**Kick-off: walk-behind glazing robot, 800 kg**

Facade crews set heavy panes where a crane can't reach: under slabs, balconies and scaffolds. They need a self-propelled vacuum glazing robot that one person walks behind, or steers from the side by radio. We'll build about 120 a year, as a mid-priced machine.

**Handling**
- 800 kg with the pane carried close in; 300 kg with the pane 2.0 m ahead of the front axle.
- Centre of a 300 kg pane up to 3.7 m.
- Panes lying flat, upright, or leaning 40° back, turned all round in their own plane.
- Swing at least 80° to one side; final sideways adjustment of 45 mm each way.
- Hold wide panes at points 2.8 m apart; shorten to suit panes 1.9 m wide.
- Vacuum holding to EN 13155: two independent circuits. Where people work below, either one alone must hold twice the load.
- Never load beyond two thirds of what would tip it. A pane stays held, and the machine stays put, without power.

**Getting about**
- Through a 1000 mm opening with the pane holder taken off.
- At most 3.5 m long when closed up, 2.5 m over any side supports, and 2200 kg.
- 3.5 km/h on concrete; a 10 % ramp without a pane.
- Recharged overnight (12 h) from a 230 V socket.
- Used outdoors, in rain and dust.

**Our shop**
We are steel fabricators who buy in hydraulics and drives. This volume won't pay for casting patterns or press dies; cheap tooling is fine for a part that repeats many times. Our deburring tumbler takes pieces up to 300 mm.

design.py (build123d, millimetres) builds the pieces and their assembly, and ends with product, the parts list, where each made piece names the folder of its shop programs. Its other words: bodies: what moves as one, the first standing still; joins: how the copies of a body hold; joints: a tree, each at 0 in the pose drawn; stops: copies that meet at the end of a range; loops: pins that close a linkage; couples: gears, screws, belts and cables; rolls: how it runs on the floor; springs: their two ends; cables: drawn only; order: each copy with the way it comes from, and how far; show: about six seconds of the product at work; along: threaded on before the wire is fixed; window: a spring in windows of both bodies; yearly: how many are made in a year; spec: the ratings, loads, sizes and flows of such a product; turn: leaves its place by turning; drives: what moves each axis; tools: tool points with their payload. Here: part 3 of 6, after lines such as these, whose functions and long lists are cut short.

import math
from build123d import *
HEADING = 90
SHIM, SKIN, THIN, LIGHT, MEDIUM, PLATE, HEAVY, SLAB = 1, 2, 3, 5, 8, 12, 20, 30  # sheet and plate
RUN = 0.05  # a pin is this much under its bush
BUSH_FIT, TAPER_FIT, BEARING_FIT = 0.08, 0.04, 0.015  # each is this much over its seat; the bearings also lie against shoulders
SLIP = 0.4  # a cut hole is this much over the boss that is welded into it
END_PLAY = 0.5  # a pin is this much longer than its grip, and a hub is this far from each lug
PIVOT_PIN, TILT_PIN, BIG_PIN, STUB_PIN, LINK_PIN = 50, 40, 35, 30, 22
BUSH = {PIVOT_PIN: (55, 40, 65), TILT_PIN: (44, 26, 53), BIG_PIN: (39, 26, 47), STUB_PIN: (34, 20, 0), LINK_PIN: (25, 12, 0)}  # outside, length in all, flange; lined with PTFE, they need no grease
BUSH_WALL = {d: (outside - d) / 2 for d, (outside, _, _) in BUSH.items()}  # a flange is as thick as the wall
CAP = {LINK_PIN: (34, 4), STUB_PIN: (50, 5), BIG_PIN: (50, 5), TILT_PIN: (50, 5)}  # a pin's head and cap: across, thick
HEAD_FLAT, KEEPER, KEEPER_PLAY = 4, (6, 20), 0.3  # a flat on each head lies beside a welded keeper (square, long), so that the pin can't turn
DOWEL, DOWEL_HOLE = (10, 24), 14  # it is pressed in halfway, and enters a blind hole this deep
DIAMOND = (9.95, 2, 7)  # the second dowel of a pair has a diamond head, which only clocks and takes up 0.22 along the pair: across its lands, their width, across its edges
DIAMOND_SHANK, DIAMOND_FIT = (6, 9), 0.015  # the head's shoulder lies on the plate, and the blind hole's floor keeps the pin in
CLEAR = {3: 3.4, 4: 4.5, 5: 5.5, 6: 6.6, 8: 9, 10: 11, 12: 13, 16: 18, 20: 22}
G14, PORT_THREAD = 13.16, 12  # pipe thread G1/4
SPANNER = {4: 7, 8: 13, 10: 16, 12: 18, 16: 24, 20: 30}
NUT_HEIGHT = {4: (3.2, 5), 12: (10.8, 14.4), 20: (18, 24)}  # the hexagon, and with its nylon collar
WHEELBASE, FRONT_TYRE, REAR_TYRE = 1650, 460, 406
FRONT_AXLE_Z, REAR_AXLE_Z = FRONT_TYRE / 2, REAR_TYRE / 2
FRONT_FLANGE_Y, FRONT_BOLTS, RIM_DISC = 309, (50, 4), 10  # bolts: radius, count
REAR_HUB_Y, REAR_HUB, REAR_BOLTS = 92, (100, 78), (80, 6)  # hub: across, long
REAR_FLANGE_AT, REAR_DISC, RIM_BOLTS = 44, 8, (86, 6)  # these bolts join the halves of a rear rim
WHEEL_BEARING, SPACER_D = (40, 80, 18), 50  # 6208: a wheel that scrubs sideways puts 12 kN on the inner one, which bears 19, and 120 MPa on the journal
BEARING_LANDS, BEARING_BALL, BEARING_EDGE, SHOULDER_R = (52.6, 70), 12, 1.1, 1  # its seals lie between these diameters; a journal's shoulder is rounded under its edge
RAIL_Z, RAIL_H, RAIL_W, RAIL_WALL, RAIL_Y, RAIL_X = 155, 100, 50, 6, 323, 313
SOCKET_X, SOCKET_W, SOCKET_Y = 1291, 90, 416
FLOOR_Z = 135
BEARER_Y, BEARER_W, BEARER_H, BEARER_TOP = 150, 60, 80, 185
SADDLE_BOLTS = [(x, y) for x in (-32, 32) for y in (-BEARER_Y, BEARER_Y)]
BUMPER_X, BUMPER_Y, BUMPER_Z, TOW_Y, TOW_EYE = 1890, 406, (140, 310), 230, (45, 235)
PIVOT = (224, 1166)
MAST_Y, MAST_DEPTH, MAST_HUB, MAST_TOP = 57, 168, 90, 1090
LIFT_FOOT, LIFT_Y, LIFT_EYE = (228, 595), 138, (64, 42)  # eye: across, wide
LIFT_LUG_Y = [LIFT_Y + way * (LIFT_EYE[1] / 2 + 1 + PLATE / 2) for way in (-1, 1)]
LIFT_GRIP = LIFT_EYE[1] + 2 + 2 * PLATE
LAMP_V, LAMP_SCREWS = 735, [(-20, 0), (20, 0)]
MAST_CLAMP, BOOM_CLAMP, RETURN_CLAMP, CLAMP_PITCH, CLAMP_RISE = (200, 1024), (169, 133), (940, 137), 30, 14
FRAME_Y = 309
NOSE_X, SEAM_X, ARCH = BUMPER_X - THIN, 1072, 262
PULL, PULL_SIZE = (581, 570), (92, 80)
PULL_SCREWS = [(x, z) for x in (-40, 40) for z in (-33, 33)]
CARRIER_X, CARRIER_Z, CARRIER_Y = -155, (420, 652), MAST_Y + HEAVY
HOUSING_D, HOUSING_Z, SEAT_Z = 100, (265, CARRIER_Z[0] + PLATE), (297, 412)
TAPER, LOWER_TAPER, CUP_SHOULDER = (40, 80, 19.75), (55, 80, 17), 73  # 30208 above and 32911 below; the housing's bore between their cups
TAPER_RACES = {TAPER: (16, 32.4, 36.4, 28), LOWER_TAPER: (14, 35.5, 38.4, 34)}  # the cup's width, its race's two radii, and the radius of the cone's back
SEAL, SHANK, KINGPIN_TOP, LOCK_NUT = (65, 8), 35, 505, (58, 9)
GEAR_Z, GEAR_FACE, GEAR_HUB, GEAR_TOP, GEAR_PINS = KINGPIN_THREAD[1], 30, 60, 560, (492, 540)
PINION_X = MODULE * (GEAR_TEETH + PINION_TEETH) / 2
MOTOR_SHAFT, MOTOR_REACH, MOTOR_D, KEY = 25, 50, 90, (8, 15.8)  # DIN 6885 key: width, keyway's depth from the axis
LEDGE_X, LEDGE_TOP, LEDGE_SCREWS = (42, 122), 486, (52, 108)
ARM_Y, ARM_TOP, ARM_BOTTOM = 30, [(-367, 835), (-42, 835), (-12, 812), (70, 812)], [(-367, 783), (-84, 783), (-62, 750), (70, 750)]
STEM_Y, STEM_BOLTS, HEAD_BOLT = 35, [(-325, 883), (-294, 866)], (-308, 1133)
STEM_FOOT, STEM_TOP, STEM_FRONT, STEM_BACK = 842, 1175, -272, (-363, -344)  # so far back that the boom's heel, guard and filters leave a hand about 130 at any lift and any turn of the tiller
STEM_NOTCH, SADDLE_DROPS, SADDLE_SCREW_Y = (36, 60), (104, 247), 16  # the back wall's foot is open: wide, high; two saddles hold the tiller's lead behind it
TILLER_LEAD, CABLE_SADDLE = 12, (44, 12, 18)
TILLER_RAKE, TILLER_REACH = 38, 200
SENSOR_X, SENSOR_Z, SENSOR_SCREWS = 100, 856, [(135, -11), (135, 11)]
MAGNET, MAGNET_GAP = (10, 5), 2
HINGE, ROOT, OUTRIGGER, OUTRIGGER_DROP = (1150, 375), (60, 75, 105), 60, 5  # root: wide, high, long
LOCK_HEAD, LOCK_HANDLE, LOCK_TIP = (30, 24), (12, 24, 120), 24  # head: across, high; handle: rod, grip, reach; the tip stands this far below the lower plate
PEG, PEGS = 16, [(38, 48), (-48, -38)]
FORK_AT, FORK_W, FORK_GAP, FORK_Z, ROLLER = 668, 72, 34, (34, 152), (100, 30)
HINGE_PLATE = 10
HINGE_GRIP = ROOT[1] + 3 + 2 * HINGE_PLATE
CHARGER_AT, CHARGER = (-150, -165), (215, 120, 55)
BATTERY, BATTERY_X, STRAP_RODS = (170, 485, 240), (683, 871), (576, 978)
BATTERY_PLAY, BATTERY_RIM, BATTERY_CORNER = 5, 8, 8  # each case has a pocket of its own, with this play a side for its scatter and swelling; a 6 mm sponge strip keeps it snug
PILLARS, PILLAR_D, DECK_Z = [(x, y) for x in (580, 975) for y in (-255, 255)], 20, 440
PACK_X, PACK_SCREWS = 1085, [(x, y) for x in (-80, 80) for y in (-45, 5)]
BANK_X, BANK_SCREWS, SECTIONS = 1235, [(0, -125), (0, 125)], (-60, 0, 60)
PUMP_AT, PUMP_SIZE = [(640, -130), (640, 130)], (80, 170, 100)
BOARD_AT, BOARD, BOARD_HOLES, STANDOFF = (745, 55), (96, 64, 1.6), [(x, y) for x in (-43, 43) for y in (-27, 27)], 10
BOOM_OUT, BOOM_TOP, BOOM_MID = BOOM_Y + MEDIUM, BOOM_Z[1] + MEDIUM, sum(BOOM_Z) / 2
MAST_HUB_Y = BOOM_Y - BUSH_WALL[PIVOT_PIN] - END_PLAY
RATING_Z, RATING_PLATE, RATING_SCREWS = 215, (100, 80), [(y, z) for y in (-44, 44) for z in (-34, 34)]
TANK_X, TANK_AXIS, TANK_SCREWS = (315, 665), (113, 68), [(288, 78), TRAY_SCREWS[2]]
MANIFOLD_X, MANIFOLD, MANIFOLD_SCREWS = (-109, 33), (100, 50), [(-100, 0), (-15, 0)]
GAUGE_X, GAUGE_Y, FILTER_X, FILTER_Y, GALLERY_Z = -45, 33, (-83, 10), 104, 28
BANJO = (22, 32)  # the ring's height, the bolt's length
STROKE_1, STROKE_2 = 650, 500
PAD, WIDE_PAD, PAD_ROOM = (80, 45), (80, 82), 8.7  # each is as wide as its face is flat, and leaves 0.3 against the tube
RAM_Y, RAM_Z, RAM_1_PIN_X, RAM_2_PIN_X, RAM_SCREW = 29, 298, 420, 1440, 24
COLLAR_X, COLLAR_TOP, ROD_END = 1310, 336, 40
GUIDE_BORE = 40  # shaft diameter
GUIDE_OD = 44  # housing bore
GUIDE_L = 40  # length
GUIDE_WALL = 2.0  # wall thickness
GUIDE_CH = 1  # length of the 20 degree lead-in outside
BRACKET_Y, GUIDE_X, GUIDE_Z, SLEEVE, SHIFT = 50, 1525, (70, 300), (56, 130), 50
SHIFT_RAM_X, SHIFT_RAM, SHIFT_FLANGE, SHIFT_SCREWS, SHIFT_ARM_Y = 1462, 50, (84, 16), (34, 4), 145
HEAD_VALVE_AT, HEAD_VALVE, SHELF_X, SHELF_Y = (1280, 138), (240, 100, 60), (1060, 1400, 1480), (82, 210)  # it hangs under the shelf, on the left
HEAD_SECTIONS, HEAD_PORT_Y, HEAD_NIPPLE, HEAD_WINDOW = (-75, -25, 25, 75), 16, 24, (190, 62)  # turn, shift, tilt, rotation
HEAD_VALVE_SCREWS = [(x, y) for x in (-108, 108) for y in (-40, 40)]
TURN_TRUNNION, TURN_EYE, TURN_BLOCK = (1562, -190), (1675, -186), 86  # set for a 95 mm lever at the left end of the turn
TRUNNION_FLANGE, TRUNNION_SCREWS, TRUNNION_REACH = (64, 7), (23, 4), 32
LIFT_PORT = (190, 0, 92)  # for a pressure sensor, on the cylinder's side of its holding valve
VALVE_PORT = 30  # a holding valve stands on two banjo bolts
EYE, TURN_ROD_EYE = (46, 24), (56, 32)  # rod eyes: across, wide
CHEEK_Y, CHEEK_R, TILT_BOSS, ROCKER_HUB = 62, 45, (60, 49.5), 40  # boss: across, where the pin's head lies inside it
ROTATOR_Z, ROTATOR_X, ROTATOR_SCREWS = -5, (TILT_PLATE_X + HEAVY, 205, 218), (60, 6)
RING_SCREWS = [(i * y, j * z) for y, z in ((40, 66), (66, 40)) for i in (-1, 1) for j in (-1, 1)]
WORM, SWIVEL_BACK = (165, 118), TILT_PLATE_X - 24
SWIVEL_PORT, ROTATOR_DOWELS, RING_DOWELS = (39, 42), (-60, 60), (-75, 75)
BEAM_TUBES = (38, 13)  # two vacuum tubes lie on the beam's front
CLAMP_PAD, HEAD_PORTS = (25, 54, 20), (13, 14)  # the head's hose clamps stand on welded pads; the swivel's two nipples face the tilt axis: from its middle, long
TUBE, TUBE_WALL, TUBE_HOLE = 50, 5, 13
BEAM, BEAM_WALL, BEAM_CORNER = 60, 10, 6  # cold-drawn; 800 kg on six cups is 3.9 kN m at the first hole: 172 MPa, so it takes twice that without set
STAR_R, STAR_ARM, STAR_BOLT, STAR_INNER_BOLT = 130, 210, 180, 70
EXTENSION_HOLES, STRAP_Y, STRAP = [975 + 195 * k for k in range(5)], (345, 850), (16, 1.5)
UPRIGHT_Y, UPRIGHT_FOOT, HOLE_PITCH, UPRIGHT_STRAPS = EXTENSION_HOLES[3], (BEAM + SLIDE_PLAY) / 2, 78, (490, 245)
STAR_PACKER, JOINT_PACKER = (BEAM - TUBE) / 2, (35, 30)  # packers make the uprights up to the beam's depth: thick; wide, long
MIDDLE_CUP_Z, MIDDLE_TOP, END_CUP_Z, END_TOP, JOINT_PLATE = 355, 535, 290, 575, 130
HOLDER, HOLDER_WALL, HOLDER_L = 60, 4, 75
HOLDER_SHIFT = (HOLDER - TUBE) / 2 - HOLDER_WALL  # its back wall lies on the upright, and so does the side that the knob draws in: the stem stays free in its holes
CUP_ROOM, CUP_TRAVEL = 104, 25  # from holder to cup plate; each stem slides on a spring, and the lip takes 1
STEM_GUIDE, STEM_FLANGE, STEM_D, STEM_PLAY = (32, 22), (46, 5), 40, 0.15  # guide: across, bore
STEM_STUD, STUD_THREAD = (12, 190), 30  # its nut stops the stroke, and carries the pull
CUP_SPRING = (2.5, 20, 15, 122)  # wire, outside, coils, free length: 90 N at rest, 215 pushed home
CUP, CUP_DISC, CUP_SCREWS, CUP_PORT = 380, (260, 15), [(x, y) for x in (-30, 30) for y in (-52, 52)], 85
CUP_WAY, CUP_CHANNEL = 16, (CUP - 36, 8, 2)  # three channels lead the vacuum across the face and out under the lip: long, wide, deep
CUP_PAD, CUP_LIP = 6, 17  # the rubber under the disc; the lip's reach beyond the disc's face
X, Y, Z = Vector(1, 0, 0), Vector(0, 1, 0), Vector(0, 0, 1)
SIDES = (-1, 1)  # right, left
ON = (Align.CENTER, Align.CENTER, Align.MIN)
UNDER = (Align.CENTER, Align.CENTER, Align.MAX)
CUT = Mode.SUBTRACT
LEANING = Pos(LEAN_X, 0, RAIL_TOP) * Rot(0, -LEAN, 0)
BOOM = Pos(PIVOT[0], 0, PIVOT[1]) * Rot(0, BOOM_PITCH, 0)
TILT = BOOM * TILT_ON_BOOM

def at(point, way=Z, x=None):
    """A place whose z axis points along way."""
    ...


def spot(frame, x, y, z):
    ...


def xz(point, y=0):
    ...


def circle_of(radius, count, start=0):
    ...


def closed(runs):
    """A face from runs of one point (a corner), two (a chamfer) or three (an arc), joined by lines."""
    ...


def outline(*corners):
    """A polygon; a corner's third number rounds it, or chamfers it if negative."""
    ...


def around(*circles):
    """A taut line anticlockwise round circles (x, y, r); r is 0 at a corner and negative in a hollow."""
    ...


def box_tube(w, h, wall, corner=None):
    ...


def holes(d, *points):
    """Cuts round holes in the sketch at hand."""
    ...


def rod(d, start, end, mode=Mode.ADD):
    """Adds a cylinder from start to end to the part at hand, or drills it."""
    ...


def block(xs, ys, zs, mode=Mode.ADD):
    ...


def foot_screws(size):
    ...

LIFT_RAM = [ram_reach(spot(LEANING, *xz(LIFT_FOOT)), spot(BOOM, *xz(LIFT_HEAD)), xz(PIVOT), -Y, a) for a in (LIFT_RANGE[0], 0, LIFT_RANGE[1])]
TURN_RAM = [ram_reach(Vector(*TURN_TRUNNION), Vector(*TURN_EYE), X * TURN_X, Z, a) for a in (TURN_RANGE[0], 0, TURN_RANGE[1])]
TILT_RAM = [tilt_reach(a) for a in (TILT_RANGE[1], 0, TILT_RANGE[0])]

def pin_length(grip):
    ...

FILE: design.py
def make_star_packer():
    half = JOINT_PACKER[0] / 2
    with BuildPart() as packer:
        with BuildSketch(Plane.YZ):
            add(outline((-half, UPRIGHT_FOOT + 4, 3), (half, UPRIGHT_FOOT + 4, 3), (half, STAR_ARM - 4, 3), (-half, STAR_ARM - 4, 3)))
            holes(TUBE_HOLE, (0, STAR_INNER_BOLT), (0, STAR_BOLT))
        extrude(amount=STAR_PACKER / 2, both=True)
    return packer.part


def make_joint_packer(thick):
    with BuildPart() as packer:
        Box(thick, *JOINT_PACKER, align=ON)
    return packer.part


def make_joint_plate(hole):
    with BuildPart() as plate:
        with BuildSketch(Plane.YZ):
            RectangleRounded(TUBE - 4, JOINT_PLATE, 4)
            holes(hole, (0, 0))
        extrude(amount=LIGHT / 2, both=True)
    return plate.part


def make_cup_holder():
    with BuildPart() as holder:
        extrude(Pos(0, HOLDER_SHIFT) * box_tube(HOLDER, HOLDER, HOLDER_WALL), amount=HOLDER_L / 2, both=True)
        rod(TUBE_HOLE, -X * HOLDER, X * HOLDER, CUT)
        rod(8, (0, HOLDER, 0), (0, HOLDER / 4, 0), CUT)
    return holder.part


def make_stem_guide():
    """It stands on the holder, and the spring lies in its bore."""
    r, bore, (flange, thick), long = (STEM_GUIDE[0] - STEM_PLAY) / 2, STEM_GUIDE[1] / 2, STEM_FLANGE, CUP_ROOM - CUP_TRAVEL
    with BuildPart() as guide:
        with BuildSketch(Plane.XZ):
            add(outline((bore, 0), (flange / 2, 0), (flange / 2, thick, -1), (r, thick), (r, long, -1), (bore, long)))
        revolve(axis=Axis.Z)
    return guide.part


def make_cup_stem():
    """A sleeve under the cup plate, which slides on the guide."""
    bore, low = STEM_GUIDE[0] / 2, STEM_FLANGE[1] + 1 + CUP_TRAVEL - CUP_ROOM
    with BuildPart() as stem:
        with BuildSketch(Plane.XZ):
            add(outline((bore, low, -1), (STEM_D / 2, low, -1), (STEM_D / 2, 0), (bore, 0)))
        revolve(axis=Axis.Z)
    return stem.part


def make_stem_stud():
    with BuildPart() as stud:
        Cylinder(STEM_STUD[0] / 2, STEM_STUD[1], align=UNDER)
    return stud.part


def make_cup_spring():
    wire, outside, *_ = CUP_SPRING
    return make_ring(outside - 2 * wire, outside, CUP_ROOM)


def make_cup_plate():
    with BuildPart() as plate:
        with BuildSketch():
            (x, y), r = CUP_SCREWS[-1], 18
            add(around((x, -y, r), (x, y, r), (0, y + 28, -20), (-x, y, r), (-x, -y, r), (0, -y - 28, -20)))
            holes(CLEAR[8], *CUP_SCREWS)
            holes(STEM_STUD[0] + SLIP, (0, 0))
        extrude(amount=MEDIUM)
    return plate.part


def make_cup_disc():
    r, thick = CUP_DISC[0] / 2, CUP_DISC[1]
    with BuildPart() as disc:
        with BuildSketch(Plane.XZ):
            add(outline((0, 0), (r - 22, 0), (r, 6, -0.5), (r, thick, -0.5), (0, thick)))
        revolve(axis=Axis.Z)
        with Locations(*CUP_SCREWS):
            Cylinder(4, thick, align=ON, mode=CUT)
        rod(G14, (CUP_PORT, 0, 0), (CUP_PORT, 0, thick), CUT)
    return disc.part


def cup_pad_section():
    """From the axis along the back to the lip, and home along the face; z = 0 is the disc's face."""
    r, rim = CUP_DISC[0] / 2 + 0.1, CUP / 2
    return [(0, 0), (r, 0), (r + 0.2, -8), (r + 8, -8), (rim - 12, CUP_LIP - 11), (rim, CUP_LIP - 3)], [(rim - 1, CUP_LIP), (rim - 8, CUP_LIP), (r + 6, CUP_PAD), (0, CUP_PAD)]


def cup_channels():
    """Each is as deep as named across the flat face, and runs out in the lip's cone."""
    (long, wide, deep), (_, (_, (lip, top), (flat, _), _)) = CUP_CHANNEL, cup_pad_section()
    end = CUP_PAD + (top - CUP_PAD) * (long / 2 - flat) / (lip - flat)
    half = [(flat, CUP_PAD - deep), (long / 2, end + 0.2), (long / 2, top)]
    channel = extrude(Plane.XZ * outline(*half, *[(-r, z) for r, z in half[::-1]]), amount=wide / 2, both=True)
    return [Rot(0, 0, turn) * channel for turn in (0, 60, 120)]


def make_cup_pad():
    (back, face), channels = cup_pad_section(), cup_channels()
    with BuildPart() as pad:
        with BuildSketch(Plane.XZ):
            add(outline(*back, *face))
        revolve(axis=Axis.Z)
        rod(CUP_WAY, (CUP_PORT, 0, 0), (CUP_PORT, 0, CUP_PAD), CUT)
        add(channels, mode=CUT)
    return pad.part

# ---------------------------------------------------------------- standard parts

def make_screw(kind, d, length):
    """The head bears on z = 0; a countersunk head is flush there."""
    key = {3: 2.5, 4: 3, 5: 4, 6: 5, 8: 6, 10: 8, 12: 10, 16: 14}[d] * (1 if kind == "Cap" else 0.8)
    shank = [(0, -length), (d / 2, -length, -0.6)]
    r, high = {"Button": ({4: 3.8, 5: 4.75, 6: 5.25, 8: 7, 10: 8.75}.get(d), 0.55 * d), "Cap": (0.75 * d + 0.5 * (d < 12), d), "Sunk": (1.12 * d, 0), "Hex": (0, 0.63 * d)}[kind]
    with BuildPart() as screw:
        with BuildSketch(Plane.XZ):
            if kind == "Button":
                add(outline(*shank, (d / 2, 0), (r, 0), (r, high, 0.84 * high), (0, high)))
            elif kind == "Cap":
                add(outline(*shank, (d / 2, 0), (r, 0), (r, high, -0.09 * d), (0, high)))
            else:
                add(outline(*shank, *([(d / 2, d / 2 - r), (r, 0)] if r else [(d / 2, 0)]), (0, 0)))
        revolve(axis=Axis.Z)
        with BuildSketch(Plane.XY.offset(high)):
            RegularPolygon((SPANNER[d] if kind == "Hex" else key) / 2, 6, major_radius=False)
        extrude(amount=-high if kind == "Hex" else -0.35 * d, mode=Mode.ADD if kind == "Hex" else CUT)
    return screw.part


def make_lock_nut(d):
    flats, (high, top) = SPANNER[d] / 2, NUT_HEIGHT[d]
    with BuildPart() as nut:
        with BuildSketch(Plane.XZ):
            add(outline((d / 2, 0), (flats, 0), (1.2 * flats, 0.12 * d), (1.2 * flats, high - 0.12 * d), (flats, high), (0.94 * flats, high), (0.8 * flats, top), (d / 2, top)))
        revolve(axis=Axis.Z)
        with BuildSketch():
            RegularPolygon(flats, 6, major_radius=False)
        extrude(amount=top, mode=Mode.INTERSECT)
    return nut.part


def make_ring(bore, outside, high, edge=0):
    with BuildPart() as ring:
        with BuildSketch(Plane.XZ):
            add(outline(*[(d / 2, z, -edge) for d, z in ((bore, 0), (outside, 0), (outside, high), (bore, high))]))
        revolve(axis=Axis.Z)
    return ring.part


def make_stud(d, length):
    with BuildPart() as stud:
        with BuildSketch(Plane.XZ):
            add(outline((0, -length), (d / 2, -length, -0.6), (d / 2, 0), (0, 0)))
        revolve(axis=Axis.Z)
    return stud.part


def make_dowel():
    with BuildPart() as dowel:
        Cylinder(DOWEL[0] / 2, DOWEL[1], align=ON)
        chamfer(dowel.edges().filter_by(GeomType.CIRCLE), 1)
    return dowel.part


def make_diamond_pin():
    """Its shank is pressed in; the lands of its head lie on x, square to the line to the round dowel."""
    (across, land, narrow), r, seat, head = DIAMOND, (DIAMOND_SHANK[0] + DIAMOND_FIT) / 2, DOWEL[1] / 2, DOWEL_HOLE - END_PLAY
    foot = seat - DIAMOND_SHANK[1]
    with BuildPart() as pin:
        with BuildSketch(Plane.XZ):
            add(outline((0, foot), (r, foot, -0.5), (r, seat), (across / 2, seat), (across / 2, seat + head, -1), (0, seat + head)))
        revolve(axis=Axis.Z)
        with BuildSketch(Plane.XY.offset(seat)):
            Circle(across)
            x = math.sqrt(across ** 2 - land ** 2) / 2
            half = [(across, land / 2), (x, land / 2), (0, narrow / 2), (-x, land / 2), (-across, land / 2)]
            add(outline(*half, *[(u, -v) for u, v in half[::-1]]), mode=CUT)
        extrude(amount=head, mode=CUT)
    return pin.part


def hexagon(flats, low, high):
    """Adds a hexagon about z to the part at hand."""
    add(Solid.extrude(Pos(0, 0, low) * outline(*circle_of(flats / math.sqrt(3), 6)), Z * (high - low)))


def make_guide_bush():
    lead = GUIDE_CH * math.tan(math.radians(20))
    with BuildPart() as bush:
        Cylinder(GUIDE_OD / 2, GUIDE_L, align=(Align.CENTER, Align.CENTER, Align.MIN))
        chamfer(bush.edges().filter_by(GeomType.CIRCLE), GUIDE_CH, lead, reference=bush.faces().filter_by(GeomType.CYLINDER)[0])
        Cylinder(GUIDE_BORE / 2, 3 * GUIDE_L, mode=Mode.SUBTRACT)
        chamfer(bush.edges().filter_by(GeomType.CIRCLE).filter_by(lambda e: abs(e.radius - GUIDE_BORE / 2) < 0.01), 0.2 * GUIDE_WALL)
        with Locations((0, -GUIDE_OD / 2, 0)):
            Box(0.1 + 0.008 * GUIDE_OD, GUIDE_OD, 3 * GUIDE_L, mode=Mode.SUBTRACT)  # the joint
    return bush.part


def make_bush(d, plain=None):
    """It goes into its bore below z = 0, and is drawn with the oversize that it is sold with; plain is the length of one without a flange."""
    outside, usual, flange = BUSH[d]
    flanged = flange and not plain
    long = plain or usual - (BUSH_WALL[d] if flanged else 0)
    with BuildPart() as bush:
        Cylinder((outside + BUSH_FIT) / 2, long, align=UNDER)
        if flanged:
            Cylinder(flange / 2, BUSH_WALL[d], align=ON)
        Cylinder(d / 2, 3 * long, mode=CUT)
    return bush.part


def make_taper_cup(bearing=TAPER):
    wide, small, large, _ = TAPER_RACES[bearing]
    with BuildPart() as cup:
        with BuildSketch(Plane.XZ):
            add(outline((small, 0), (bearing[1] / 2, 0, -1), (bearing[1] / 2, wide), (large, wide)))
        revolve(axis=Axis.Z)
    return cup.part


def make_taper_cone(bearing=TAPER):
    (bore, _, high), (wide, small, large, back) = bearing, TAPER_RACES[bearing]
    with BuildPart() as cone:
        with BuildSketch(Plane.XZ):
            add(outline((bore / 2, 1.75), (small + (large - small) * 1.75 / wide - RUN, 1.75), (large - RUN, wide), (back, wide + 1.5), (back, high), (bore / 2, high, -1.5)))
        revolve(axis=Axis.Z)
    return cone.part


def ball_race(play=0):
    bore, outside, wide = WHEEL_BEARING
    return Pos(0, 0, wide / 2) * Solid.make_torus((bore + outside) / 4, BEARING_BALL / 2 + play)


def make_bearing_inner_ring():
    with BuildPart() as ring:
        add(make_ring(WHEEL_BEARING[0], BEARING_LANDS[0], WHEEL_BEARING[2], BEARING_EDGE))
        add(ball_race(RUN), mode=CUT)
    return ring.part


def make_bearing_outer_ring():
    """With its balls, drawn as a ring, and both seals, which lie below its faces."""
    (inner, outer), (_, outside, wide) = BEARING_LANDS, WHEEL_BEARING
    with BuildPart() as ring:
        add(make_ring(outer, outside, wide, BEARING_EDGE))
        add(Pos(0, 0, BEARING_EDGE) * make_ring(inner + 2 * RUN, outer, wide - 2 * BEARING_EDGE))
        add(ball_race())
    return ring.part


def make_kingpin_nut():
    with BuildPart() as nut:
        add(make_ring(TAPER[0], *LOCK_NUT))
        with PolarLocations(LOCK_NUT[0] / 2, 4):
            Box(5, 6, LOCK_NUT[1], align=ON, mode=CUT)
    return nut.part


def make_board_standoff():
    with BuildPart() as standoff:
        with BuildSketch():
            RegularPolygon(2.75, 6, major_radius=False)
        extrude(amount=STANDOFF)
        Cylinder(1.5, LIGHT, align=UNDER)
        rod(3, Z * 3, Z * STANDOFF, CUT)
    return standoff.part


def make_holder_knob():
    with BuildPart() as knob:
        with BuildSketch(Plane.XY.offset(32)):
            Circle(20)
            holes(12, *circle_of(22, 7))
        extrude(amount=12)
        rod(16, Z * 20, Z * 32)
        rod(8, Z * 0, Z * 20)
    return knob.part


def make_lock_handle():
    d, grip, reach = LOCK_HANDLE
    with BuildPart() as handle:
        rod(grip, Z * (reach - 40), Z * reach)
        chamfer(handle.edges().filter_by(GeomType.CIRCLE), 3)
        rod(d, Z * 0, Z * reach)
        rod(10, Z * 0, -Z * 20)
    return handle.part


def make_roller_axle():
    with BuildPart() as axle:
        rod(24, Z * 0, Z * 11)
        rod(15.98, Z * 0, -Z * (FORK_GAP + LIGHT))
        rod(12, Z * 0, -Z * (FORK_GAP + LIGHT + 16))
        with BuildSketch(Plane.XY.offset(11)):
            RegularPolygon(4, 6, major_radius=False)
        extrude(amount=-6, mode=CUT)
    return axle.part


def make_shackle_bow():
    with BuildPart() as bow:
        with BuildLine(Plane.YZ):
            FilletPolyline((-18, 0), (-18, -72), (18, -72), (18, 0), radius=17)
        with BuildSketch():
            with Locations((0, -18)):
                Circle(6)
        sweep()
        for side, bore in ((-1, 16.4), (1, 16)):
            rod(32, Y * (side * 10.2), Y * (side * 27))
            rod(bore, Y * (side * 10.2), Y * (side * 27), CUT)
    return bow.part


def make_shackle_pin():
    with BuildPart() as pin:
        Cylinder(8, 54, align=UNDER)
        Cylinder(11, 4, align=ON)
        block((-9, 9), (-3, 3), (4, 18))
    return pin.part


# ---------------------------------------------------------------- wheels and drive

def tyre(d, seat, inner, outer, shoulder, blocks):
    """A treaded tyre about z, from z = inner to outer."""
    r, wide = d / 2, outer - inner
    grooves = [(r - deep, inner + wide * share + along) for share in (0.3, 0.5, 0.7) for deep, along in ((0, -3), (6, -2), (6, 2), (0, 3))]
    with BuildPart() as casing:
        with BuildSketch(Plane.XZ):
            add(outline((seat, inner + 14), (seat + 20, inner + 14), (seat + 42, inner, 30), (r, inner, shoulder), *grooves, (r, outer, shoulder), (seat + 42, outer, 30), (seat + 20, outer - 14), (seat, outer - 14)))
        revolve(axis=Axis.Z)
        with Locations(*[Rot(0, 0, 360 * (k + row / 2) / blocks) * Pos(r, 0, z) for row, z in enumerate((inner + wide * 0.24, outer - wide * 0.24)) for k in range(blocks)]):
            Box(16, 7, wide * 0.5, mode=CUT)
    return casing.part


def make_front_tyre():
    return tyre(FRONT_TYRE, 127, -95, 108, 26, 40)


def make_rear_tyre():
    return tyre(REAR_TYRE, 101, -68, 32, 16, 30)


def make_front_rim():
    """The disc lies on the axle's flange at z = 0."""
    with BuildPart() as rim:
        with BuildSketch(Plane.XZ):
            add(outline((31, 0), (84, 0), (108, -14), (108, -62), (122, -68), (122, -86), (146, -86), (146, -81), (127, -81), (127, -64), (113, -58), (113, 48), (127, 56), (127, 94),
                        (146, 94), (146, 101, 2), (138, 99), (122, 99, 3), (122, 60), (108, 52), (108, -6), (86, RIM_DISC), (31, RIM_DISC)))
        revolve(axis=Axis.Z)
        with Locations(*circle_of(*FRONT_BOLTS, 45)):
            Cylinder(CLEAR[12] / 2, RIM_DISC, align=ON, mode=CUT)
        rod(10, (0, -110, 40), (0, -88, 62))
    return rim.part


def make_rear_rim():
    hub = REAR_HUB[0] / 2 + 0.3
    with BuildPart() as rim:
        with BuildSketch(Plane.XZ):
            add(outline((hub, 0), (99, 0), (99, -59), (120, -59), (120, -54), (101, -54), (101, 18), (120, 18), (120, 25, 2), (112, 23), (97, 23, 3), (97, REAR_DISC), (hub, REAR_DISC)))
        revolve(axis=Axis.Z)
        with Locations(*circle_of(*REAR_BOLTS, 30)):
            Cylinder(CLEAR[12] / 2, REAR_DISC, align=ON, mode=CUT)
        with BuildSketch(Plane.XY.offset(REAR_DISC)), PolarLocations(*RIM_BOLTS):
            RegularPolygon(SPANNER[8] / 2, 6, major_radius=False)
        extrude(amount=5.3)
    return rim.part


MOTOR_AXIS, LOCK_SOLENOID, AXLE_TUBE_Y = Vector(-140, 0, 60), Vector(-75, 110, 35), 290  # from the front axle


def make_transaxle():
    seat = BEARER_TOP - FRONT_AXLE_Z
    with BuildPart() as axle:
        with BuildSketch(Plane.XZ.offset(-55)):
            add(around((0, 0, 70), (MOTOR_AXIS.X, MOTOR_AXIS.Z, 80)))
        extrude(amount=-55)
        rod(136, -Y * 55, Y * 55)
        rod(76, -Y * AXLE_TUBE_Y, Y * AXLE_TUBE_Y)
        for side in SIDES:
            block((-48, 48), (side * BEARER_Y - 28, side * BEARER_Y + 28), (seat, 0))
            rod(40.1, Y * (side * 200), Y * (side * AXLE_TUBE_Y), CUT)
            rod(50.2, Y * (side * 209.9), Y * (side * 220.1), CUT)
        for x, y in SADDLE_BOLTS:
            rod(12, (x, y, seat), (x, y, seat + 26), CUT)
    return axle.part


def make_drive_motor():
    with BuildPart() as motor:
        rod(156, MOTOR_AXIS + Y * 55, MOTOR_AXIS - Y * 140)
        block((MOTOR_AXIS.X - 30, MOTOR_AXIS.X + 30), (-70, 10), (MOTOR_AXIS.Z + 60, MOTOR_AXIS.Z + 84))  # terminals
    return motor.part


def make_drive_brake():  # with the speed encoder
    with BuildPart() as brake:
        rod(124, MOTOR_AXIS - Y * 140, MOTOR_AXIS - Y * 180)
        rod(56, MOTOR_AXIS - Y * 180, MOTOR_AXIS - Y * 198)
    return brake.part


def make_differential_lock():
    """The spring in its cap pushes the dog clutch in, the solenoid draws it out, and a switch on the cap tells that it is in."""
    with BuildPart() as solenoid:
        for d, start, end in ((44, 0, 60), (30, 60, 90), (14, 90, 110)):
            rod(d, LOCK_SOLENOID + Y * start, LOCK_SOLENOID + Y * end)
    return solenoid.part


def make_half_shaft():
    with BuildPart() as shaft:
        for d, start, end in ((40, 202, FRONT_FLANGE_Y), (50, 210, 220), (136, FRONT_FLANGE_Y - 16, FRONT_FLANGE_Y), (61.6, FRONT_FLANGE_Y, 328), (32, 328, 342)):
            rod(d, Z * (start - FRONT_FLANGE_Y), Z * (end - FRONT_FLANGE_Y))
        with Locations(*circle_of(*FRONT_BOLTS, 45)):
            Cylinder(6, 16, align=UNDER, mode=CUT)
    return shaft.part


def make_steering_motor():
    with BuildPart() as motor:
        block((-MOTOR_D / 2, LEDGE_X[1] - PINION_X), (-MAST_Y + 1, MAST_Y - 1), (0, 10))
        rod(MOTOR_D, Z * 0, Z * 80)
        rod(MOTOR_D - 10, Z * 80, Z * 160)
        rod(MOTOR_SHAFT + 0.1, Z * 0, Z * 42, CUT)
        rod(32.2, Z * 29.9, Z * 36.1, CUT)
        for x in LEDGE_SCREWS:
            for side in SIDES:
                rod(CLEAR[8], (x - PINION_X, side * (MAST_Y - HEAVY / 2), 0), (x - PINION_X, side * (MAST_Y - HEAVY / 2), 10), CUT)
    return motor.part


def make_steering_shaft():
    end, shoulder = -MOTOR_REACH, GEAR_Z + GEAR_FACE - LEDGE_TOP
    with BuildPart() as shaft:
        rod(MOTOR_SHAFT, Z * end, Z * 40)
        rod(32, Z * 30, Z * 36)
        rod(32, Z * shoulder, Z * -1)
        block((0, KEY[1] - 0.3), (-KEY[0] / 2, KEY[0] / 2), (end + 2, shoulder - 2))
        rod(10, Z * end, Z * (end + 20), CUT)
    return shaft.part


TILLER = Pos(0, 0, 8) * Rot(0, -TILLER_RAKE, 0)  # the tiller head's axis, from the top of the stem
TILLER_X = (STEM_FRONT + STEM_BACK[1]) / 2
TILLER_KEYS = [TILLER * Pos(x, side * 17, z) for x, z in ((38, 150), (32, 91)) for side in SIDES]
SIDE_KEY, SIDE_KEYS = (32, 12, 6), [TILLER * at((0, side * 38, 104), Y * side, Z) for side in SIDES] + [TILLER * at((-41, 0, 146), -X)]  # the last is the horn


def make_tiller_head():
    with BuildPart() as head:
        for plane, deep, wide, r in ((Plane.XY, 72, 70, 12), (Plane(TILLER).offset(45), 66, 68, 18), (Plane(TILLER).offset(115), 76, 78, 18), (Plane(TILLER).offset(TILLER_REACH), 94, 92, 16)):
            with BuildSketch(plane):
                RectangleRounded(deep, wide, r)
        loft()
        rod(100, spot(TILLER, 0, -48, TILLER_REACH), spot(TILLER, 0, 48, TILLER_REACH))
        for side in SIDES:
            grip = [spot(TILLER, x, side * y, z) for x, y, z in ((0, 30, TILLER_REACH), (0, 85, TILLER_REACH), (-14, 160, 182), (-34, 172, 128), (-30, 118, 76), (-6, 12, 44))]
            with BuildLine():
                Line(*grip[:2])
                Spline(*grip[1:], tangents=[Y * side, grip[-1] - grip[-2]])
            with BuildSketch(Plane(origin=grip[0], z_dir=Y)):
                Circle(15)
            sweep()
        with Locations(*TILLER_KEYS):
            Box(24, 24, 56, mode=CUT)
        with Locations(*SIDE_KEYS):
            Box(*SIDE_KEY[:2], 2 * SIDE_KEY[2], mode=CUT)
        block((-31, 31), (-ARM_Y, ARM_Y), (-62, 0))
        rod(8, (HEAD_BOLT[0] - TILLER_X, -ARM_Y, HEAD_BOLT[1] - STEM_TOP), (HEAD_BOLT[0] - TILLER_X, ARM_Y, HEAD_BOLT[1] - STEM_TOP), CUT)
    return head.part


def make_belly_button():
    with BuildPart() as button:
        with BuildSketch(Plane.XZ):
            add(closed([[Vector(r, 0).rotate(Axis.Z, a) for a in angles] for r, angles in ((50, (170, 115, 60)), (62, (64, 115, 166)))]))
        extrude(amount=33, both=True)
    return button.part


def make_thumb_wheel():
    with BuildPart() as wheel:
        with BuildSketch():
            add(around((-34, 0, 11), (0, 0, 25), (34, 0, 11), (0, 0.01, 25)))
            holes(30.2, (0, 0))
        extrude(amount=20)
        fillet(wheel.faces().sort_by(Axis.Z)[-1].outer_wire().edges(), 5)
    return wheel.part


def make_tiller_key():
    with BuildPart() as key:
        block((-12, 9), (-12, 12), (-28, 28))
        fillet(key.faces().sort_by(Axis.X)[-1].edges(), 3)
    return key.part


def make_side_key():
    with BuildPart() as key:
        Box(*SIDE_KEY[:2], 2 * SIDE_KEY[2])
        fillet(key.faces().sort_by(Axis.Z)[-1].edges(), 3)
    return key.part


# ---------------------------------------------------------------- cylinders: along x, with pins along y

PISTON, VALVE_BOSS = 30, 8
HEAD_BORE, HEAD_ROD = 70, 25
TILT_BARREL = (80, 430, -110)  # across, long, where the valve stands
TURN_BARREL = (80, 355, -170)


def eye(size, pin):
    rod(size[0], -Y * size[1] / 2, Y * size[1] / 2)
    rod(pin, -Y * size[1] / 2, Y * size[1] / 2, CUT)


def oil_room(bore, d, start, stroke, mouth):
    """The piston's room from x = start, and the rod's way out to x = mouth."""
    rod(bore, X * start, X * (start + PISTON + stroke), CUT)
    rod(d + 0.1, X * start, X * mouth, CUT)


def piston_rod(bore, d, reach, size=None, pin=LINK_PIN):
    """A rod from its eye at the origin back to its piston's far face; without an eye its end is tapped."""
    with BuildPart() as ram:
        rod(d, -X * (size[0] / 2 - 8 if size else 0), -X * reach)
        rod(bore - 0.1, X * (PISTON - reach), -X * reach)
        if size:
            eye(size, pin)
        else:
            rod(pin, X * 0, -X * 26, CUT)
    return ram.part


def make_lift_barrel():
    with BuildPart() as barrel:
        rod(84, X * 44, X * 690)
        chamfer(barrel.edges().filter_by(GeomType.CIRCLE), 3)
        block((0, 46), (-LIFT_EYE[1] / 2, LIFT_EYE[1] / 2), (-28, 28))
        eye(LIFT_EYE, BUSH[BIG_PIN][0])
        block((165, 285), (-26, 26), (30, 92))  # load-holding valve
        rod(G14, LIFT_PORT, Vector(LIFT_PORT) - Z * PORT_THREAD, CUT)
        for x in (110, 640):
            rod(26, (x, 0, 30), (x, 0, 56))
        oil_room(70, 40, 76, LIFT_RAM[2] - LIFT_RAM[0], 690)
    return barrel.part


def make_lift_rod():
    return piston_rod(70, 40, LIFT_RAM[0] - 76, LIFT_EYE, BUSH[BIG_PIN][0])


def telescope_barrel(long, room, stroke, mouth, valve):
    """Drawn from the face that is screwed to the collar."""
    with BuildPart() as barrel:
        rod(55, X * -long, X * 0)
        block((-34, 0), (-28, 28), (-34, 34))
        block((valve - 45, valve + 45), (-24, 24), (18, 78))  # load-holding valve
        oil_room(45, 28, room, stroke, mouth)
        if mouth < room:
            rod(28.1, X * room, X * mouth, CUT)
        for way in SIDES:
            rod(10, (0, 0, way * RAM_SCREW), (-22, 0, way * RAM_SCREW), CUT)
    return barrel.part


def make_first_barrel():
    return telescope_barrel(810, -60 - PISTON - STROKE_1, STROKE_1, -810, -700)


def make_first_rod():
    return piston_rod(45, 28, COLLAR_X - 60 - RAM_1_PIN_X, EYE)


def make_second_barrel():
    return telescope_barrel(640, -600, STROKE_2, 0, -570)


def make_second_rod():
    return piston_rod(45, 28, RAM_2_PIN_X - ROD_END - COLLAR_X + 600, pin=16)


def make_rod_end():
    with BuildPart() as end:
        rod(24, -X * 16, -X * ROD_END)
        rod(16, -X * ROD_END, -X * (ROD_END + 22))
        eye(EYE, LINK_PIN)
    return end.part


def make_shift_barrel():
    face = -BRACKET_Y - PLATE
    with BuildPart() as barrel:
        rod(SHIFT_RAM, X * face, X * 88)
        rod(SHIFT_FLANGE[0], X * face, X * (face - SHIFT_FLANGE[1]))
        oil_room(40, 22, face, 2 * SHIFT, 88)
        for y, z in circle_of(*SHIFT_SCREWS, 45):
            rod(CLEAR[8], (face, y, z), (face - SHIFT_FLANGE[1], y, z), CUT)
    return barrel.part


def make_shift_rod():
    return piston_rod(40, 22, SHIFT_ARM_Y + BRACKET_Y + PLATE - SHIFT, pin=12)


def trunnion_barrel(d, long, valve, bore, rod_d, wide, ram):
    with BuildPart() as barrel:
        rod(d, X * -long, X * 0)
        fillet(barrel.edges().group_by(Axis.X)[0], 6)
        Box(d - 12, wide, d + 4)
        for x in (valve - VALVE_PORT, valve + VALVE_PORT):
            rod(22, (x, 0, 0), (x, 0, d / 2 + VALVE_BOSS))
            rod(G14, (x, 0, d / 2 - 3), (x, 0, d / 2 + VALVE_BOSS), CUT)
        oil_room(bore, rod_d, -long + 16, ram[2] - ram[0], d)
        for side in SIDES:
            rod(BUSH[STUB_PIN][0], Y * (side * wide / 2), Y * (side * (wide / 2 + PLATE - TRUNNION_REACH - 1)), CUT)
    return barrel.part


def make_turn_barrel():
    return trunnion_barrel(*TURN_BARREL, HEAD_BORE, HEAD_ROD, TURN_BLOCK, TURN_RAM)


def make_turn_rod():
    return piston_rod(HEAD_BORE, HEAD_ROD, TURN_RAM[0] + TURN_BARREL[1] - 16, TURN_ROD_EYE, BUSH[STUB_PIN][0])


def make_tilt_barrel():
    return trunnion_barrel(*TILT_BARREL, HEAD_BORE, HEAD_ROD, 2 * CHEEK_Y - 1, TILT_RAM)


def make_tilt_rod():
    return piston_rod(HEAD_BORE, HEAD_ROD, TILT_RAM[0] + TILT_BARREL[1] - 16, EYE, BUSH[LINK_PIN][0])


def make_holding_valve():
    with BuildPart() as valve:
        Box(110, 44, 32, align=ON)
        rod(20, (-82, 0, 16), (82, 0, 16))
        for way in SIDES:
            rod(16, (way * 40, 0, 16), (way * 40, 52, 16))
            rod(G14, (way * VALVE_PORT, 0, 0), (way * VALVE_PORT, 0, -9))
    return valve.part


def make_rotator():
    back, front, _ = ROTATOR_X
    with BuildPart() as housing:
        rod(196, X * back, X * (back + 22))
        rod(220, X * (back + 22), X * front)
        rod(72, (*WORM, -120), (*WORM, 105))
        rod(180.1, X * (back + 40), X * front, CUT)
        rod(190.2, X * (back + 59.9), X * (back + 70.1), CUT)  # ball race
        for y, z in circle_of(*ROTATOR_SCREWS, 30):
            rod(10, (back, y, z), (back + 22, y, z), CUT)
        for y in ROTATOR_DOWELS:
            rod(DOWEL[0] + RUN, (back, y, 0), (back + DOWEL_HOLE, y, 0), CUT)
    return housing.part


def make_rotator_encoder():  # on the worm's free end
    with BuildPart() as encoder:
        rod(40, (*WORM, -120), (*WORM, -150))
    return encoder.part


def make_rotator_motor():
    with BuildPart() as motor:
        block((WORM[0] - 33, WORM[0] + 33), (WORM[1] - 36, WORM[1] + 36), (105, 125))
        rod(60, (*WORM, 125), (*WORM, 205))
    return motor.part


def make_vacuum_swivel():  # its rotor lies in the slewing ring
    with BuildPart() as swivel:
        rod(56, X * ROTATOR_X[0], X * SWIVEL_BACK)
        for side in SIDES:
            rod(16, (SWIVEL_BACK, side * HEAD_PORTS[0], 0), (SWIVEL_BACK - HEAD_PORTS[1], side * HEAD_PORTS[0], 0))
    return swivel.part


def make_slewing_ring():
    back, _, face = ROTATOR_X
    with BuildPart() as ring:
        rod(180, X * (back + 40.5), X * face)
        rod(190, X * (back + 60), X * (back + 70))
        for y, z in RING_SCREWS:
            rod(10, (face, y, z), (face - 24, y, z), CUT)
        for y in RING_DOWELS:
            rod(DOWEL[0] + RUN, (face, y, 0), (face - DOWEL_HOLE, y, 0), CUT)
    return ring.part


# ---------------------------------------------------------------- electrics, oil and vacuum

def make_battery():
    with BuildPart() as battery:
        Box(*BATTERY, align=ON)
        fillet(battery.edges().filter_by(Axis.Z), BATTERY_CORNER)
        for side in SIDES:
            rod(20, (0, side * 205, BATTERY[2]), (0, side * 205, BATTERY[2] + 12))
    return battery.part


def make_battery_liner():
    with BuildPart() as liner:
        with BuildSketch():
            RectangleRounded(*[size + 2 * BATTERY_PLAY for size in BATTERY[:2]], BATTERY_CORNER + BATTERY_PLAY)
            RectangleRounded(*BATTERY[:2], BATTERY_CORNER, mode=CUT)
        extrude(amount=MEDIUM)
    return liner.part


def make_unit(size):
    """A boxed unit on a foot, with a keyed socket on top."""
    with BuildPart() as unit:
        Box(*size, align=ON)
        fillet(unit.edges().filter_by(Axis.Z), 5)
        Box(size[0] - 12, size[1] + 32, 4, align=ON)
        with Locations(*foot_screws(size)):
            Cylinder(CLEAR[5] / 2, 4, align=ON, mode=CUT)
        block((-11, 11), (-20, 20), (size[2], size[2] + 10))
    return unit.part


def make_vacuum_pump():
    wide, long, high = PUMP_SIZE
    with BuildPart() as pump:
        add(make_unit((wide, long, 14)))
        rod(wide - 10, (0, -long / 2, 45), (0, long / 2 - 60, 45))
        block((-wide / 2, wide / 2), (long / 2 - 65, long / 2 - 5), (10, high))
    return pump.part


def make_power_pack():
    with BuildPart() as pump:
        block((-85, 85), (20, 265), (12, 215))  # tank
        fillet(pump.edges(), 16)
        rod(40, (0, 220, 215), (0, 220, 240))  # filler and breather
        rod(128, (0, -60, 96), (0, -250, 96))  # motor
        rod(48, (0, -110, 178), (0, -180, 178))  # starter solenoid
        block((-65, 65), (-60, 20), (10, 165))
        block((-95, 95), (-60, 20), (0, 10))
        with Locations(*PACK_SCREWS):
            Cylinder(CLEAR[10] / 2, 10, align=ON, mode=CUT)
    return pump.part


def make_valve_bank():
    with BuildPart() as bank:
        block((-40, 40), (-140, 140), (0, 10))
        block((-40, 40), (-105, 105), (10, 75))
        for y in SECTIONS:
            block((-23, 23), (y - 23, y + 23), (75, 125))
            rod(38, (0, y, 125), (0, y, 180))
        with Locations(*BANK_SCREWS):
            Cylinder(CLEAR[10] / 2, 10, align=ON, mode=CUT)
    return bank.part


def make_head_valve():
    """It hangs below z = 0: two nipples above and two coils below for each section, pressure, return and the plug at the back."""
    long, wide, high = HEAD_VALVE
    with BuildPart() as valve:
        Box(long, wide, high, align=UNDER)
        for side in SIDES:
            for x in HEAD_SECTIONS:
                rod(20, (x, side * HEAD_PORT_Y, 0), (x, side * HEAD_PORT_Y, HEAD_NIPPLE))
                rod(36, (x, side * 24, -high), (x, side * 24, -high - 55))
            rod(20, (-long / 2, side * HEAD_PORT_Y, -19), (-long / 2 - HEAD_NIPPLE, side * HEAD_PORT_Y, -19))
        rod(16, (-long / 2, 38, -19), (-long / 2 - 14, 38, -19))
        rod(16, Z * 0, Z * 14)  # socket for the head's sensors
        for x, y in HEAD_VALVE_SCREWS:
            rod(8, (x, y, 0), (x, y, -16), CUT)
    return valve.part


def make_charger():
    with BuildPart() as charger:
        Box(*CHARGER, align=ON)
        chamfer(charger.edges().filter_by(Axis.X), 8)
        for way in SIDES:
            with Locations((way * CHARGER[0] / 2, 0, 0)):
                Box(14, CHARGER[1] + 4, CHARGER[2] + 3, align=ON)
    return charger.part


def recessed_box(deep):
    with BuildPart() as box:
        with BuildSketch():
            RectangleRounded(*PULL_SIZE, 4)
            holes(CLEAR[4], *PULL_SCREWS)
        extrude(amount=3)
        with BuildSketch():
            RectangleRounded(PULL_SIZE[0] - 25, PULL_SIZE[1] - 13, 4)
        extrude(amount=-deep)
    return box.part


def make_panel_pull():
    with BuildPart() as pull:
        add(recessed_box(16))
        block((-28, 2), (-26, 26), (-12, 3), CUT)  # finger well
    return pull.part


def make_isolator_body():
    with BuildPart() as body:
        add(recessed_box(60))
        block((-30, 30), (-30, 30), (-20, 3), CUT)
        rod(12, -Z * 20, -Z * 60, CUT)
        for way in SIDES:
            rod(10, (way * 18, 0, -60), (way * 18, 0, -76))  # terminals
    return body.part


def make_isolator_knob():
    with BuildPart() as knob:
        rod(30, -Z * 20, -Z * 14)
        rod(12, -Z * 20, -Z * 60)  # spindle, with its collar behind the box
        rod(18, -Z * 60, -Z * 63)
        block((-4, 4), (-20, 20), (-14, 2))
    return knob.part


def make_rating_plate():
    with BuildPart() as plate:
        with BuildSketch():
            RectangleRounded(*RATING_PLATE, 3)
            holes(CLEAR[4], *RATING_SCREWS)
        extrude(amount=SHIM)
    return plate.part


def make_leg_switch():
    """Its face is flush with the hinge plate's far side, below z = 0."""
    with BuildPart() as switch:
        rod(12, -Z * HINGE_PLATE, Z * 20)
        hexagon(17, 0, 4)
    return switch.part


def make_cable_gland():
    with BuildPart() as gland:
        rod(G14, -Z * 9, Z * 0)
        hexagon(17, 0, 20)
        rod(4, -Z * 9, Z * 20, CUT)
    return gland.part


def make_aerial():
    with BuildPart() as aerial:
        rod(44, Z * 0, Z * 16)
        fillet(aerial.edges().group_by(Axis.Z)[-1], 7)
        rod(6, -Z * 10, Z * 0)
    return aerial.part


def make_stop_body():
    with BuildPart() as body:
        Cylinder(14.75, 11, align=ON)
        Cylinder(11, 13, align=UNDER)
        block((-7, 7), (-8, 8), (-40, -13))  # contacts
    return body.part


def make_stop_head():
    with BuildPart() as head:
        rod(40, Z * 20, Z * 39)
        fillet(head.edges().group_by(Axis.Z)[-1], 9)
        rod(18, Z * 11, Z * 20)
    return head.part


def make_signal_lamp():
    with BuildPart() as lamp:
        with BuildSketch():
            SlotOverall(56, 30)
            holes(CLEAR[6], *LAMP_SCREWS)
        extrude(amount=5)
        rod(16, Z * 5, Z * 42)
        rod(34, (-10, 0, 42), (10, 0, 42))
        rod(18, (0, 0, 42), (0, 50, 42))
        rod(46, (0, 45, 42), (0, 160, 42))
    return lamp.part


def make_steering_sensor():
    with BuildPart() as sensor:
        Cylinder(15, SENSOR_Z - ARM_TOP[-1][1] - MAGNET[1] - MAGNET_GAP, align=UNDER)
        Cylinder(6, 16, align=ON)
    return sensor.part


def make_steering_magnet():
    with BuildPart() as magnet:
        Cylinder(MAGNET[0] / 2, MAGNET[1], align=ON)
    return magnet.part


def make_pressure_sensor():
    with BuildPart() as sensor:
        with BuildSketch():
            RegularPolygon(11, 6, major_radius=False)
        extrude(amount=8)
        Cylinder(10, 28, align=ON)
        Cylinder(G14 / 2, 9, align=UNDER)
    return sensor.part


def make_gauge_case():
    """The dial faces -x."""
    with BuildPart() as case:
        rod(62, (-18, 0, 40), (10, 0, 40))
        rod(54, (-18, 0, 40), (-13, 0, 40), CUT)
        rod(57, (-13.6, 0, 40), (-13, 0, 40), CUT)
        Box(14, 14, 12, align=ON)
        Cylinder(G14 / 2, 11, align=UNDER)
    return case.part


def make_gauge_dial():
    with BuildPart() as dial:
        with BuildSketch(Plane((-13, 0, 40), Y, -X)):
            Circle(28.4)
            with PolarLocations(23, 11, 135, 270, endpoint=True):
                Rectangle(5, 1, mode=CUT)
            add(Rot(0, 0, 50) * outline((-6, -1.5), (18, 0), (-6, 1.5)), mode=CUT)
        extrude(amount=0.5)
    return dial.part


def make_release_valve():
    """Its banjo ring lies on the manifold at z = 0; x is up."""
    with BuildPart() as valve:
        rod(24, Z * 0, Z * BANJO[0])
        block((0, 16), (-9, 9), (2, 20))
        block((16, 44), (-14, 14), (2, 62))
        rod(30, (44, 0, 44), (78, 0, 44))  # coil
        rod(18, (44, 0, 14), (68, 0, 14))  # vacuum switch, on the cups' side
        rod(16, (30, 0, 62), (30, 0, 76))  # to the cups
        rod(G14 + 0.2, Z * 0, Z * BANJO[0], CUT)
    return valve.part


def make_banjo_bolt():
    with BuildPart() as bolt:
        rod(G14, -Z * BANJO[1], Z * 0)
        hexagon(17, 0, 7)
        rod(8, -Z * BANJO[1], -Z * 6, CUT)
    return bolt.part


def make_filter_elbow():
    """It screws into the manifold along -z; x is up."""
    reach = FILTER_Y - MANIFOLD[0] / 2
    with BuildPart() as elbow:
        Cylinder(G14 / 2, 11, align=UNDER)
        rod(18, Z * 0, Z * reach)
        rod(26, (13, 0, reach), (-34, 0, reach))
        fillet(elbow.edges().group_by(Axis.X)[-1], 8)
    return elbow.part


def make_vacuum_filter():
    reach = FILTER_Y - MANIFOLD[0] / 2
    with BuildPart() as body:
        rod(33, (-34, 0, reach), (-118, 0, reach))
    return body.part


def make_filter_coupler():
    reach = FILTER_Y - MANIFOLD[0] / 2
    with BuildPart() as coupler:
        rod(26, (-118, 0, reach), (-146, 0, reach))
        rod(17, (-146, 0, reach), (-168, 0, reach))
    return coupler.part

def make_vacuum_tank():
    """Drawn about its axis, with the boom's side toward +y."""
    wall = TANK_AXIS[0] - BOOM_OUT
    with BuildPart() as tank:
        rod(74, X * TANK_X[0], X * TANK_X[1])
        fillet(tank.edges().filter_by(GeomType.CIRCLE), 8)
        rod(77, X * (TANK_X[1] - 100), X * (TANK_X[1] - 85))
        for (x, z), end, under in zip(TANK_SCREWS, (TANK_X[0] + 30, TANK_X[1] - 30), (0, SKIN)):
            with BuildSketch(Plane.XZ.offset(6 - wall)):
                add(around((x, 0, 20), (end, 0, 20)))
                holes(CLEAR[6], *[(x, way * (z - TANK_AXIS[1])) for way in SIDES])
            extrude(amount=under - 6)
            block((end - 12, end + 12), (20, wall - 5), (-14, 14))
    return tank.part


def make_hose_clamp():
    """Two hoses pass along x."""
    with BuildPart() as clamp:
        Box(26, CLAMP_PITCH + 24, 2 * CLAMP_RISE, align=ON)
        fillet(clamp.edges().filter_by(Axis.X).group_by(Axis.Z)[-1], 7)
        Cylinder(CLEAR[6] / 2, 2 * CLAMP_RISE, align=ON, mode=CUT)
        for side in SIDES:
            rod(14, (-13, side * CLAMP_PITCH / 2, CLAMP_RISE), (13, side * CLAMP_PITCH / 2, CLAMP_RISE), CUT)
    return clamp.part


def make_cable_saddle():
    """It stands on a wall at z = 0, and the lead passes along x."""
    long, wide, high = CABLE_SADDLE
    with BuildPart() as saddle:
        Box(wide, long, high, align=ON)
        with BuildSketch(Plane.YZ):
            SlotOverall(2 * TILLER_LEAD + 0.4, TILLER_LEAD + 0.2, rotation=90)
        extrude(amount=wide, both=True, mode=CUT)
        for side in SIDES:
            rod(4, (0, side * SADDLE_SCREW_Y, 0), (0, side * SADDLE_SCREW_Y, PLATE), CUT)
    return saddle.part


def make_grommet(hole, bore, wall, flange):
    """It sits in a wall below z = 0."""
    r, rim, lip = hole / 2, flange / 2, 2
    with BuildPart() as grommet:
        with BuildSketch(Plane.XZ):
            add(outline((bore / 2, -wall - lip, 0.4), (rim, -wall - lip, 0.8), (rim, -wall, 0.8), (r, -wall), (r, 0), (rim, 0, 0.8), (rim, lip, 0.8), (bore / 2, lip, 0.4)))
        revolve(axis=Axis.Z)
    return grommet.part


def make_edging(long, wide):
    """Edge trim round a slot along x, in a plate below z = 0."""
    with BuildPart() as edging:
        for z in (0, -PLATE - 1.5):
            with BuildSketch(Plane.XY.offset(z)):
                SlotOverall(long + 4, wide + 4)
            extrude(amount=1.5)
        with BuildSketch():
            SlotOverall(long, wide)
        extrude(amount=-PLATE)
        with BuildSketch():
            SlotOverall(long - 3, wide - 3)
        extrude(amount=2 * PLATE, both=True, mode=CUT)
    return edging.part


def strap_round(size, r, *tubes):
    """It lies round a square tube with corners of radius r, and the vacuum tubes on its front."""
    c = size / 2 - r
    hull = lambda t: around((-c, -c, r + t), (c, -c, r + t), *[(x, y, 5.5 + t) for x, y in tubes], (c, c, r + t), (-c, c, r + t))
    with BuildPart() as strap:
        with BuildSketch():
            add(hull(STRAP[1]))
            add(hull(0.05), mode=CUT)
        extrude(amount=STRAP[0] / 2, both=True)
    return strap.part


def make_tube_strap():
    return strap_round(BEAM, BEAM_CORNER, *[(BEAM_TUBES[0], side * BEAM_TUBES[1]) for side in SIDES])


def make_upright_strap():
    return strap_round(TUBE, 1.5 * TUBE_WALL)


def make_tube_elbow():
    with BuildPart() as elbow:
        Cylinder(G14 / 2, 9, align=UNDER)
        rod(18, Z * 0, Z * 26)
        rod(16, Z * 17, (28, 0, 17))
    return elbow.part


# ---------------------------------------------------------------- where the copies stand

PLACES, BODIES, JOINS, KEEPERS = {}, {}, [], {}


def fit(piece, body, *places):
    """Puts copies of a piece on a body, or each on its own of several bodies, and gives their names."""
    names = []
    for k, place in enumerate(places):
        PLACES.setdefault(piece, []).append(place)
        names.append(f"{piece}-{len(PLACES[piece])}")
        BODIES.setdefault(body if isinstance(body, str) else body[k * len(body) // len(places)], []).append(names[-1])
    return names


def place_of(name):
    piece, _, number = name.rpartition("-")
    return PLACES[piece][int(number) - 1]


def join(how, these, those):
    """Each of these to each of those."""
    JOINS.extend([a, b, how] for a in these for b in those)


def join_pairs(how, these, those):
    """The first of these to the first of those, and so on; the longer list is shared out evenly."""
    count = max(len(these), len(those))
    JOINS.extend([these[k * len(these) // count], those[k * len(those) // count], how] for k in range(count))


def turned(vector):
    """A point or direction, as the machine stands."""
    return list(Vector(vector).rotate(Axis.Z, HEADING))


def both(y, frame=Pos()):
    return [frame * Pos(0, side * y, 0) for side in SIDES]


def facing_out(y, points, frame=Pos()):
    """Points (x, z) on both sides, facing outward."""
    return [frame * at(xz(p, side * y), Y * side) for side in SIDES for p in points]


def on(places, points, z=0):
    return [place * Pos(x, y, z) for place in places for x, y in points]


def aim(start, end, across=Y):
    """A place at start with x toward end and y along across."""
    return Location(Plane(origin=start, x_dir=end - start, z_dir=(end - start).cross(across)))


def pinned(d, grip, body, lugs, *heads):
    """Headed pins, each with its cap and screw, and with a keeper on the lug that its head lies on."""
    ends = [head * at(-Z * pin_length(grip), -Z) for head in heads]
    keepers = fit("Pin keeper", body, *on(heads, [(CAP[d][0] / 2 - HEAD_FLAT + KEEPER_PLAY, 0)]))
    join_pairs("weld", keepers, lugs)
    for lug, keeper in zip(lugs, keepers):
        KEEPERS.setdefault(lug, []).append(keeper)
    return (fit(f"Pin {d}x{grip:g}", body, *heads), fit("Small cap" if d == LINK_PIN else "Large cap", body, *ends),
            fit("Button screw M10x20" if grip != LIFT_GRIP else "Hex screw M10x20", body, *on(ends, [(0, 0)], CAP[d][1])))


def by_size(piece, body, places, sizes):
    """A pad or shim at each place, narrow or wide."""
    return [fit(piece if size == PAD else f"Wide {piece.lower()}", body, place)[0] for place, size in zip(places, sizes)]


FLIP = Rot(180, 0, 0)
HOME = Pos()
BX, BZ, TX, TZ, LX = Plane(BOOM).x_dir, Plane(BOOM).z_dir, Plane(TILT).x_dir, Plane(TILT).z_dir, Plane(LEANING).x_dir

# Chassis weldment
socket = fit("Socket tube", "chassis", Pos(SOCKET_X + SOCKET_W / 2, 0, RAIL_Z))
rails = fit("Base rail", "chassis", Pos(RAIL_X, -RAIL_Y, RAIL_Z), Pos(RAIL_X, RAIL_Y, RAIL_Z) * FLIP)
rear_rail = fit("Rear rail", "chassis", Pos(RAIL_X, 0, RAIL_Z))
floor = fit("Floor", "chassis", HOME)
skid = fit("Skid plate", "chassis", HOME)
bearers = fit("Axle bearer", "chassis", *both(BEARER_Y, Pos(0, 0, BEARER_TOP - BEARER_H / 2)))
bumper = fit("Bumper", "chassis", Pos(BUMPER_X, 0, 0))
tow_lugs = fit("Tow lug", "chassis", *both(TOW_Y, Pos(BUMPER_X + HEAVY, 0, TOW_EYE[1])))
mast_sides = fit("Mast side", "chassis", *both(MAST_Y - PLATE / 2))
mast_hub = fit("Mast hub", "chassis", at(xz(PIVOT), Y))
mast_back = fit("Mast back", "chassis", HOME)
mast_front = fit("Mast front", "chassis", LEANING)
bulkheads = fit("Bulkhead", "chassis", *[LEANING * Pos(LIGHT / 2, 0, 0) * Rot(0, 0, turn) for turn in (180, 0)])
shoulders = fit("Shoulder", "chassis", *[LEANING * Pos((MAST_DEPTH + LIGHT) / 2, 0, 0) * Rot(0, 0, turn) for turn in (180, 0)])
lift_lugs = fit("Lift lug", "chassis", *[LEANING * Pos(0, side * y, 0) for side in SIDES for y in LIFT_LUG_Y])
side_frames = fit("Side frame", "chassis", *both(FRAME_Y + MEDIUM / 2))
nose = fit("Nose plate", "chassis", Pos(NOSE_X, 0, 0))
pillars = fit("Deck pillar", "chassis", *on([HOME], PILLARS, DECK_Z))
battery_frame = fit("Battery frame", "chassis", Pos(sum(BATTERY_X) / 2, 0, FLOOR_Z))
carrier_sides = fit("Carrier side", "chassis", *both(MAST_Y + HEAVY / 2))
carrier_end = fit("Carrier end", "chassis", Pos(CARRIER_X, 0, 0))
carrier_floor = fit("Carrier floor", "chassis", HOME)
housing = fit("Kingpin housing", "chassis", HOME)
ledges = fit("Motor ledge", "chassis", *both(MAST_Y - HEAVY / 2))
HINGES = [Pos(HINGE[0], -HINGE[1], RAIL_Z), Pos(HINGE[0], HINGE[1], RAIL_Z)]
PLATE_SIDES = [HINGES[0] * FLIP, HINGES[1]]
hinge_plates = fit("Hinge plate", "chassis", *[Pos(0, 0, way * (HINGE_GRIP - HINGE_PLATE) / 2) * p for p in PLATE_SIDES for way in SIDES])
pegs = fit("Stop peg", "chassis", *on(PLATE_SIDES, PEGS))
join("weld", rails, socket + rear_rail + floor + skid)
join("weld", floor, socket + rear_rail + mast_sides + mast_front + pillars + battery_frame)
join("weld", bearers, socket + bumper)
join("weld", bumper, tow_lugs)
join("weld", mast_sides, mast_hub + mast_back + mast_front + rear_rail)
join("weld", mast_front, lift_lugs + shoulders + rails)
join("weld", rear_rail, bulkheads)
join("weld", carrier_sides, carrier_end + carrier_floor)
steering_stop = fit("Steering stop", "chassis", Pos(0, 0, HOUSING_Z[0]))
join("weld", housing, carrier_floor + steering_stop)
join("weld", nose, side_frames)
for these, those in ((bulkheads, mast_sides), (bulkheads, shoulders), (bulkheads, side_frames), (side_frames, rails), (carrier_sides, mast_sides), (ledges, carrier_sides), (hinge_plates, rails)):
    join_pairs("weld", these, those)
join_pairs("weld", pegs, hinge_plates[::2])
join_pairs("weld", pegs, hinge_plates[1::2])
pivot_bushes = fit("Pivot bush", "chassis", *facing_out(MAST_HUB_Y, [PIVOT]))
join("press", pivot_bushes, mast_hub)
TOW_EYES = both(TOW_Y, Pos(BUMPER_X + HEAVY + TOW_EYE[0], 0, TOW_EYE[1]))
shackles = fit("Shackle bow", "chassis", *TOW_EYES)
shackle_pins = fit("Shackle pin", "chassis", *[p * at(-Y * 27, -Y) for p in TOW_EYES])

# Front axle
AXLE = Pos(WHEELBASE, 0, FRONT_AXLE_Z)
FRONT = ["right front wheel", "left front wheel"]
FRONT_HUBS = facing_out(FRONT_FLANGE_Y, [(WHEELBASE, FRONT_AXLE_Z)])
transaxle = fit("Transaxle", "chassis", AXLE) + fit("Drive motor", "chassis", AXLE) + fit("Drive brake", "chassis", AXLE) + fit("Differential lock", "chassis", AXLE)
half_shafts = fit("Half shaft", FRONT, *FRONT_HUBS)
axle_bolts = fit("Hex screw M12x100", "chassis", *[at((WHEELBASE + x, y, BEARER_TOP - BEARER_H), -Z) for x, y in SADDLE_BOLTS])
